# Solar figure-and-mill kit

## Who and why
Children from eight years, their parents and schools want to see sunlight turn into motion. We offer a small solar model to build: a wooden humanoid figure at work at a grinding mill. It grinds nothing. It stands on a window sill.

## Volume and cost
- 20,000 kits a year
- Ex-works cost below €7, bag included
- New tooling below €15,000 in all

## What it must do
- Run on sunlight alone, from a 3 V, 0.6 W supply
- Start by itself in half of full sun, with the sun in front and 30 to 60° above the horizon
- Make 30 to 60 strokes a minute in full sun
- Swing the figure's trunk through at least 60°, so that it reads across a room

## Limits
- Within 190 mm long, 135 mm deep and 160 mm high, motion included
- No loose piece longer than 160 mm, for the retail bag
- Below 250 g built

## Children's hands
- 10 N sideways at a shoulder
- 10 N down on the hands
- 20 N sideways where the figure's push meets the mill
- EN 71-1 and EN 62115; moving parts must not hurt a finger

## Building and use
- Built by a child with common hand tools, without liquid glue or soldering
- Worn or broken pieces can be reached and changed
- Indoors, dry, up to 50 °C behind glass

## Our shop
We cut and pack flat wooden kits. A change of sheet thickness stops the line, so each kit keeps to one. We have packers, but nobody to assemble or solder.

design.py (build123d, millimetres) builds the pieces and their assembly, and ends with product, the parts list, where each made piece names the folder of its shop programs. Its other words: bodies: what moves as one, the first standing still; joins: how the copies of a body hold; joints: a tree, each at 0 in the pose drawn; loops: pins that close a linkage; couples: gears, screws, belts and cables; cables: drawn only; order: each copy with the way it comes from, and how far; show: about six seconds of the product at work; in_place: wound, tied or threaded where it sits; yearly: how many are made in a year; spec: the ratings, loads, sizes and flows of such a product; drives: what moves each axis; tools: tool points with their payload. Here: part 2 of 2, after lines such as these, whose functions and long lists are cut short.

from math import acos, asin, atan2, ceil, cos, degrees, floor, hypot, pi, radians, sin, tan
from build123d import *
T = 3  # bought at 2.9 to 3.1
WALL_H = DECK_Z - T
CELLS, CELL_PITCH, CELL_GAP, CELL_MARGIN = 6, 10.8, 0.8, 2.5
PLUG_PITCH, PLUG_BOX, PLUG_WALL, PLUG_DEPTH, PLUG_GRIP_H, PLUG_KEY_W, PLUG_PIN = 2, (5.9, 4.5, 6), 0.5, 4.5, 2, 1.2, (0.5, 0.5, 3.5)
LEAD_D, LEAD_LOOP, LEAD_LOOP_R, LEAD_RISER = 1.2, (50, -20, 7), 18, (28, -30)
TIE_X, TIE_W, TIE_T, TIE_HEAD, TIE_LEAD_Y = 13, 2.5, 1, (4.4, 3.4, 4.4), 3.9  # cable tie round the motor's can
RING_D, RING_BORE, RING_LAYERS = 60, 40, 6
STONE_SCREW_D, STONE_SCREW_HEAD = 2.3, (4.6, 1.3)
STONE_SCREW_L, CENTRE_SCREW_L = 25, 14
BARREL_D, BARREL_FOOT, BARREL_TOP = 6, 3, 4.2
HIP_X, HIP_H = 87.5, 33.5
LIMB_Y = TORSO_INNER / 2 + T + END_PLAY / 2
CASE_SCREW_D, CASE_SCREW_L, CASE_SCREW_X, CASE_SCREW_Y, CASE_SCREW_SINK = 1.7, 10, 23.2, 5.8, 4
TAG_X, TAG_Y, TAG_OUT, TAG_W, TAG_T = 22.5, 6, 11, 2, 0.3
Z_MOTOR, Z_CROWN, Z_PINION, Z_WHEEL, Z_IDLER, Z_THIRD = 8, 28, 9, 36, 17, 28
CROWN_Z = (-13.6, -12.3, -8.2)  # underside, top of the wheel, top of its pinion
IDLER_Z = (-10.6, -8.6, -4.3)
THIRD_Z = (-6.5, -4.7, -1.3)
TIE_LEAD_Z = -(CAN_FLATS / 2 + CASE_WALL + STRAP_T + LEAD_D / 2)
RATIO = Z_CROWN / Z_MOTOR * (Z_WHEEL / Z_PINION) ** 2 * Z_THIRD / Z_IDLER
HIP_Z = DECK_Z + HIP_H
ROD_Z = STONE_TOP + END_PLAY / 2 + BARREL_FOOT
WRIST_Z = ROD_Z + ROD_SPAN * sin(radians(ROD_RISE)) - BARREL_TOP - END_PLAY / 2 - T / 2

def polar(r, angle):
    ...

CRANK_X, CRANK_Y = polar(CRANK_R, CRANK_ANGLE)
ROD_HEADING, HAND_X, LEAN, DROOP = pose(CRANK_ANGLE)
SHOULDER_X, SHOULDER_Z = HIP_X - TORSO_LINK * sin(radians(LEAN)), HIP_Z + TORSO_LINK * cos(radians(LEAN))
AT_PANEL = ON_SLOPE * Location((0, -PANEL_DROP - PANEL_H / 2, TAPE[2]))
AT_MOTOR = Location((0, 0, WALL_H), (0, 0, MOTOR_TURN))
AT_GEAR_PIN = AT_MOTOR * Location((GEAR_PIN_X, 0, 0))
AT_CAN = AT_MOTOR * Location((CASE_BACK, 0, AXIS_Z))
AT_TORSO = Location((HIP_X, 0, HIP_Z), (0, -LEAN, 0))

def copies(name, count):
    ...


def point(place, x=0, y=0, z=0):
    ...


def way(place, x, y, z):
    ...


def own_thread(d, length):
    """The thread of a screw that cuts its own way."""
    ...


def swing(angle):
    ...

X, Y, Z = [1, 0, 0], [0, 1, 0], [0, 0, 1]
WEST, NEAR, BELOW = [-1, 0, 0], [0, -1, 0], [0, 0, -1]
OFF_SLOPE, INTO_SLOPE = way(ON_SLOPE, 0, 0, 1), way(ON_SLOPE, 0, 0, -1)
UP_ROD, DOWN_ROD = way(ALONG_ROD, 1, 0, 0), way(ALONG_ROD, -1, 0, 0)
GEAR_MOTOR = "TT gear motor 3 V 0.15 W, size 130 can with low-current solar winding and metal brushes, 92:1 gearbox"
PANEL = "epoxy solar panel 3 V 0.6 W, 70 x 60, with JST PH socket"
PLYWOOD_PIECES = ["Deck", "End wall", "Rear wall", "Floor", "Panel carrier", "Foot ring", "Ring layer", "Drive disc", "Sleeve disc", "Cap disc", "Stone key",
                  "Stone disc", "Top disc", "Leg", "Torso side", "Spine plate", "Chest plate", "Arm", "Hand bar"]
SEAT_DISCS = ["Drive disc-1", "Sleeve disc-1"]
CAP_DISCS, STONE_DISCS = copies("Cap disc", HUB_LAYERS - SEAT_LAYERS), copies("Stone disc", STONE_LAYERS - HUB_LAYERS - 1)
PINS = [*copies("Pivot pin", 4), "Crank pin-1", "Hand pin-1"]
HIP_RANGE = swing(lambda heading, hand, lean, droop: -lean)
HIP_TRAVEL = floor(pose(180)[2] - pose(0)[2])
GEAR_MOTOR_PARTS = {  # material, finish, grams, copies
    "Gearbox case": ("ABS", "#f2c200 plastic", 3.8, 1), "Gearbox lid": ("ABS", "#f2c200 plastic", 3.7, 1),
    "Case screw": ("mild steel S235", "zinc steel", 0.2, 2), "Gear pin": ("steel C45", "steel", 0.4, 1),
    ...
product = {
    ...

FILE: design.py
    "pieces": {
        **{name: {"folder": name.lower().replace(" ", "_"), "material": "plywood", "finish": "plywood"} for name in PLYWOOD_PIECES},
        "Head": {"folder": "head", "material": "foam", "finish": "white plastic"},
        "Connector": {"folder": "connector", "material": "acetal (POM)", "finish": "#ff9424 plastic"},  # polypropylene would give at 50 °C when the hands are leant on
        "Collar": {"folder": "collar", "material": "HDPE", "finish": "#ff5a36 plastic"},
        "Hand collar": {"folder": "collar", "material": "HDPE", "finish": "#ff9424 plastic"},
        **{name: {"folder": name.lower().replace(" ", "_"), "material": "cold-heading steel C10C", "finish": "nickel"} for name in ("Pivot pin", "Hand pin", "Crank pin")},
        "Rod": {"folder": "rod", "material": "steel C45", "finish": "nickel"},  # drawn wire: the hands hang on it
        "Ring bolt": {"bought": "ISO7045 M3x25"},
        "Ring nut": {"bought": "ISO4032 M3"},
        "Motor bolt": {"bought": "ISO7045 M3x25"},
        "Motor nut": {"bought": "ISO4032 M3"},
        "Wave washer": {"bought": "DIN137 M3"},
        "Stone screw": {"bought": f"truss head tapping screw {STONE_SCREW_D} x {STONE_SCREW_L}, cross recess", "material": "case-hardening steel 16MnCr5", "finish": "nickel", "grams": 0.8,
                        "threads": own_thread(STONE_SCREW_D, STONE_SCREW_L)},
        "Shim": {"bought": "small washer ISO 7092, 2.7 x 5 x 0.5", "material": "mild steel S235", "finish": "zinc steel", "grams": 0.05},
        "Cable tie": {"bought": "cable tie 2.5 x 100, tail cut off", "material": "PA6", "finish": "white plastic", "grams": 0.25},
        "Centre screw": {"bought": f"TAPPING {STONE_SCREW_D}x{CENTRE_SCREW_L}"},
        "Panel tape": {"bought": "double-sided foam tape 12 x 0.5", "material": "foam", "finish": "white plastic", "grams": 0.1},
        "Panel board": {"bought": PANEL, "material": "FR4", "finish": "#101218 plastic", "grams": 15.5},
        "Solar cell": {"bought": PANEL, "material": "silicon", "finish": "#1e2840 plastic", "grams": 0.25},
        "Panel socket": {"bought": PANEL, "material": "PA6", "finish": "white plastic", "grams": 0.1},
        "Lead plug": {"bought": "JST PH plug, 2 poles, 2 A, on the motor's leads", "material": "PA6", "finish": "white plastic", "grams": 0.15},
        **{name: {"bought": GEAR_MOTOR, "material": material, "finish": finish, "grams": grams} for name, (material, finish, grams, _) in GEAR_MOTOR_PARTS.items()},
        "Case screw": {"bought": GEAR_MOTOR, "material": "mild steel S235", "finish": "zinc steel", "grams": 0.2,
                       "threads": own_thread(CASE_SCREW_D, CASE_SCREW_L)},
    },
    "bodies": {
        "base": ["Deck-1"],
        "stone": ["Output gear-1", *SEAT_DISCS, "Shim-1", *CAP_DISCS, *copies("Stone key", 2), "Centre screw-1", *STONE_DISCS, "Top disc-1", *copies("Stone screw", 4),
                  "Crank pin-1", "Collar-5"],
        "rod": ["Rod-1", *copies("Connector", 2)],
        "torso": [*copies("Torso side", 2), "Spine plate-1", "Chest plate-1", "Head-1", *copies("Pivot pin", 4), *copies("Collar", 4)],
        "left arm": ["Arm-1"],
        "right arm": ["Arm-2"],
        "hand bar": ["Hand bar-1", "Hand pin-1", "Hand collar-1"],
        "third gear": ["Third gear-1"],
        "idler gear": ["Idler gear-1"],
        "crown gear": ["Crown gear-1"],
        "rotor": ["Motor rotor-1", "Motor pinion-1"],
    },
    "joins": [
        *[[wall, plate, "press"] for wall in copies("End wall", 2) for plate in ("Deck-1", "Rear wall-1", "Floor-1", "Panel carrier-1")],
        ["Rear wall-1", "Deck-1", "press"], ["Floor-1", "Rear wall-1", "press"],
        *[[tape, face, "glue"] for tape in copies("Panel tape", 2) for face in ("Panel carrier-1", "Panel board-1")],
        *[[cell, "Panel board-1", "glue"] for cell in copies("Solar cell", CELLS)],  # soldered and potted by the panel's maker
        ["Cable tie-1", "Motor can-1", "tie"],
        ["Lead plug-1", "Panel socket-1", "press"],
        *[[leg, "Deck-1", "press"] for leg in copies("Leg", 2)],
        *[[piece, disc, "press"] for piece in ("Output gear-1", *copies("Stone key", 2)) for disc in SEAT_DISCS],
        *[["Spine plate-1", piece, "press"] for piece in (*copies("Torso side", 2), "Chest plate-1", "Head-1")],
        *[[pin, plate, "press"] for pin, plate in zip(PINS, [*copies("Torso side", 2) * 2, "Top disc-1", "Hand bar-1"])],
        *[[pin, collar, "press"] for pin, collar in zip(PINS, [*copies("Collar", 5), "Hand collar-1"])],
        *[["Rod-1", connector, "press"] for connector in copies("Connector", 2)],
    ],
    "joints": [  # hand pin, hips and shoulders have no stops: their ranges are what a turn of the crank gives
        {"name": "stone", "type": "hinge", "on": "base", "moves": "stone", "at": [0, 0, WALL_H], "axis": Z},
        {"name": "crank pin", "type": "hinge", "on": "stone", "moves": "rod", "at": [CRANK_X, CRANK_Y, ROD_Z], "axis": Z},
        {"name": "hand pin", "type": "hinge", "on": "rod", "moves": "hand bar", "at": [HAND_X, 0, WRIST_Z + T / 2 + BARREL_TOP], "axis": Z,
         "range": swing(lambda heading, hand, lean, droop: -heading)},
        {"name": "hips", "type": "hinge", "on": "base", "moves": "torso", "at": [HIP_X, 0, HIP_Z], "axis": Y,
         "range": HIP_RANGE},
        {"name": "left shoulder", "type": "hinge", "on": "torso", "moves": "left arm", "at": [SHOULDER_X, -LIMB_Y - T / 2, SHOULDER_Z], "axis": Y,
         "range": swing(lambda heading, hand, lean, droop: lean - droop)},
        {"name": "right shoulder", "type": "hinge", "on": "torso", "moves": "right arm", "at": [SHOULDER_X, LIMB_Y + T / 2, SHOULDER_Z], "axis": Y,
         "range": swing(lambda heading, hand, lean, droop: lean - droop)},
        {"name": "third gear", "type": "hinge", "on": "base", "moves": "third gear", "at": point(AT_GEAR_PIN, z=THIRD_Z[1]), "axis": Z},
        {"name": "idler gear", "type": "hinge", "on": "base", "moves": "idler gear", "at": point(AT_MOTOR, z=IDLER_Z[1]), "axis": Z},
        {"name": "crown gear", "type": "hinge", "on": "base", "moves": "crown gear", "at": point(AT_GEAR_PIN, z=CROWN_Z[1]), "axis": Z},
        {"name": "rotor", "type": "hinge", "on": "base", "moves": "rotor", "at": point(AT_CAN), "axis": way(AT_CAN, 1, 0, 0)},
    ],
    "loops": [  # the wrists
        {"between": ["left arm", "hand bar"], "at": [HAND_X, -LIMB_Y - T / 2, WRIST_Z], "axis": Y},
        {"between": ["right arm", "hand bar"], "at": [HAND_X, LIMB_Y + T / 2, WRIST_Z], "axis": Y},
    ],
    "couples": [  # listed from the stone back to the rotor; the power runs the other way
        {"follows": "third gear", "drive": "stone", "ratio": -Z_WHEEL / Z_PINION, "between": ["Third gear-1", "Output gear-1"]},
        {"follows": "idler gear", "drive": "third gear", "ratio": -Z_THIRD / Z_IDLER, "between": ["Idler gear-1", "Third gear-1"]},
        {"follows": "crown gear", "drive": "idler gear", "ratio": -Z_WHEEL / Z_PINION, "between": ["Crown gear-1", "Idler gear-1"]},
        {"follows": "rotor", "drive": "crown gear", "ratio": Z_CROWN / Z_MOTOR, "between": ["Motor pinion-1", "Crown gear-1"]},
    ],
    # The winding has 10 ohms and gives 6.6 mN m an ampere; the gears pass on 55%. Brushes and gears take 45 mA, and the figure's 1 mN m at the stone 3 mA more,
    # so the rotor makes 3600 rpm on a quarter of the panel's current and breaks away at 70 mA, a third of full sun. Stalled, it has the panel's 200 mA.
    "drives": [{"joint": "stone", "by": ["Motor can-1", "Motor rotor-1"], "rated": 0.007, "peak": 0.05, "speed": round(3600 * 6 / RATIO), "brake": False}],
    "tools": [{"on": "Hand bar-1", "at": [HAND_X, 0, WRIST_Z], "payload_kg": 0}],
    # One rail: the solar panel, 3 V, 200 mA at most. From the keyed plug in its socket the red lead (plus) runs to one motor tag and the black lead (minus)
    # to the other, both 26 AWG, soldered there and held by the cable tie. There is no driver, switch or sensor: shade stops the mill.
    # The panel can give no more than leads and stalled motor bear, so there is no fuse.
    "cables": [
        {"d": LEAD_D, "finish": finish, "through": [
            ["base", point(AT_PANEL, -side * PLUG_PITCH / 2, 0, -PLUG_BOX[2] - PLUG_GRIP_H), INTO_SLOPE],
            *[["base", point(Location(LEAD_LOOP), *polar(LEAD_LOOP_R - side * PLUG_PITCH / 2, angle)), heading] for angle, heading in ((-90, X), (0, Y), (90, WEST))],
            ["base", point(AT_MOTOR, LEAD_RISER[0], -side * TIE_LEAD_Y, LEAD_RISER[1]), Z],
            *[["base", point(AT_CAN, TIE_X + x, -side * TIE_LEAD_Y, TIE_LEAD_Z), way(AT_CAN, 1, 0, 0)] for x in (-TIE_W / 2, TIE_W / 2)],
            ["base", point(AT_CAN, TAG_X - TAG_W / 2, -side * (TAG_Y + TAG_T / 2), TIE_LEAD_Z), way(AT_CAN, 1, 0, 0)]]}
        for side, finish in ((1, "red plastic"), (-1, "black plastic"))
    ],
    "order": [
        {"put": ["Floor-1"]},
        {"put": ["Rear wall-1"], "from": Y, "travel": 10},
        {"put": ["End wall-1"], "from": WEST, "travel": 10},
        {"put": ["End wall-2"], "from": X, "travel": 10},
        {"put": ["Panel carrier-1"], "from": OFF_SLOPE, "travel": 15},
        {"group": "motor", "steps": [
            {"put": [copy for name, (*_, count) in GEAR_MOTOR_PARTS.items() for copy in copies(name, count)]},
            {"put": ["Cable tie-1"], "in_place": "tied"},
        ]},
        {"group": "hub", "steps": [
            {"put": ["Cap disc-2"]},
            {"put": copies("Stone key", 2), "from": Z, "travel": 15},
            *[{"put": [piece], "from": BELOW, "travel": 15} for piece in ("Cap disc-1", "Sleeve disc-1", "Shim-1", "Drive disc-1")],
        ]},
        {"group": "mill", "steps": [
            {"put": ["Deck-1"]},
            {"put": ["@motor"], "from": BELOW, "travel": 20},
            {"put": copies("Motor bolt", 2), "from": Z, "travel": 30},
            {"put": ["Wave washer-1", "Wave washer-2"], "from": BELOW, "travel": 15},
            {"put": copies("Motor nut", 2), "from": BELOW, "travel": 15},
            # the stone goes on before the ring, so that its rim can be held against each screw's torque
            {"put": ["@hub"], "from": Z, "travel": 30},
            {"put": ["Centre screw-1"], "from": Z, "travel": 35},
            *[{"put": [piece], "from": Z, "travel": 30} for piece in (*STONE_DISCS, "Crank pin-1", "Top disc-1")],
            {"put": copies("Stone screw", 4), "from": Z, "travel": 35},
            # the ring's bolts guide its layers
            {"put": ["Wave washer-3", "Wave washer-4"], "from": BELOW, "travel": 35},
            {"put": copies("Ring bolt", 2), "from": BELOW, "travel": 35},
            *[{"put": [layer], "from": Z, "travel": 45} for layer in ("Foot ring-1", *copies("Ring layer", RING_LAYERS - 1))],
            {"put": copies("Ring nut", 2), "from": Z, "travel": 10},
        ]},
        # with the box still open, the leads are passed out through the carrier's window and plugged into the panel in the hand
        {"group": "panel", "steps": [
            {"put": ["Panel board-1", *copies("Solar cell", CELLS), "Panel socket-1"]},
            {"put": ["Lead plug-1"], "from": INTO_SLOPE, "travel": 10},
        ]},
        {"put": copies("Panel tape", 2), "from": OFF_SLOPE, "travel": 10},
        {"put": ["@panel"], "from": OFF_SLOPE, "travel": 20},
        {"put": ["@mill"], "from": Z, "travel": 40},
        # each of the figure's collars is pushed home to its step while the pin's head lies on the bench
        *[{"group": name, "steps": [
            {"put": [f"Torso side-{k}"]},
            {"put": [f"Pivot pin-{k}", f"Pivot pin-{k + 2}"], "from": inside, "travel": 20},
            {"put": [f"Leg-{k}", f"Arm-{k}"], "from": outside, "travel": 15},
            {"put": [f"Collar-{k}", f"Collar-{k + 2}"], "from": outside, "travel": 12},
        ]} for k, name, inside, outside in ((1, "left side", Y, NEAR), (2, "right side", NEAR, Y))],
        {"group": "push rod", "steps": [  # the connectors lie flat on the bench, one each way up, which sets their barrels parallel
            {"put": ["Rod-1"]},
            {"put": ["Connector-1"], "from": DOWN_ROD, "travel": 10},
            {"put": ["Connector-2"], "from": UP_ROD, "travel": 10},
        ]},
        {"group": "hands", "steps": [
            {"put": ["Hand bar-1"]},
            {"put": ["Hand pin-1"], "from": BELOW, "travel": 20},
            {"put": ["@push rod"], "from": Z, "travel": 15},
            {"put": ["Hand collar-1"], "from": Z, "travel": 10},
        ]},
        {"group": "figure", "steps": [
            {"put": ["Spine plate-1"]},
            {"put": ["Chest plate-1"], "from": Y, "travel": 25},
            {"put": ["@left side"], "from": NEAR, "travel": 10},
            {"put": ["@hands"], "from": Y, "travel": 12},
            {"put": ["@right side"], "from": Y, "travel": 12},
            {"put": ["Head-1"], "from": way(AT_TORSO, 0, 0, 1), "travel": 15},
        ]},
        {"put": ["@figure"], "from": Z, "travel": 15},  # the connector finds the crank pin first, then the feet their slots
        {"put": ["Collar-5"], "from": Z, "travel": 10},
    ],
    "show": [{"move": {"stone": 1440}, "seconds": 6.2, "steady": True}],
    "spec": {
        "grams": 190,
        "volts": 3,
        "watts": 0.6,
        "work": [{"drive": "stone", "by": "motor", "out": "hips", "travel": HIP_TRAVEL, "newtons": 1, "rated": 7}],
        "loads": [  # a child's push on the figure, on the hands and on the crank
            {"on": "Torso side-1", "newtons": 10, "way": Y, "at": [SHOULDER_X, -LIMB_Y, SHOULDER_Z]},
            {"on": "Hand bar-1", "newtons": 10, "way": BELOW, "at": [HAND_X, 0, WRIST_Z]},
            {"on": "Crank pin-1", "newtons": 20, "way": X, "at": [CRANK_X, CRANK_Y, ROD_Z]},
        ],
    },
}
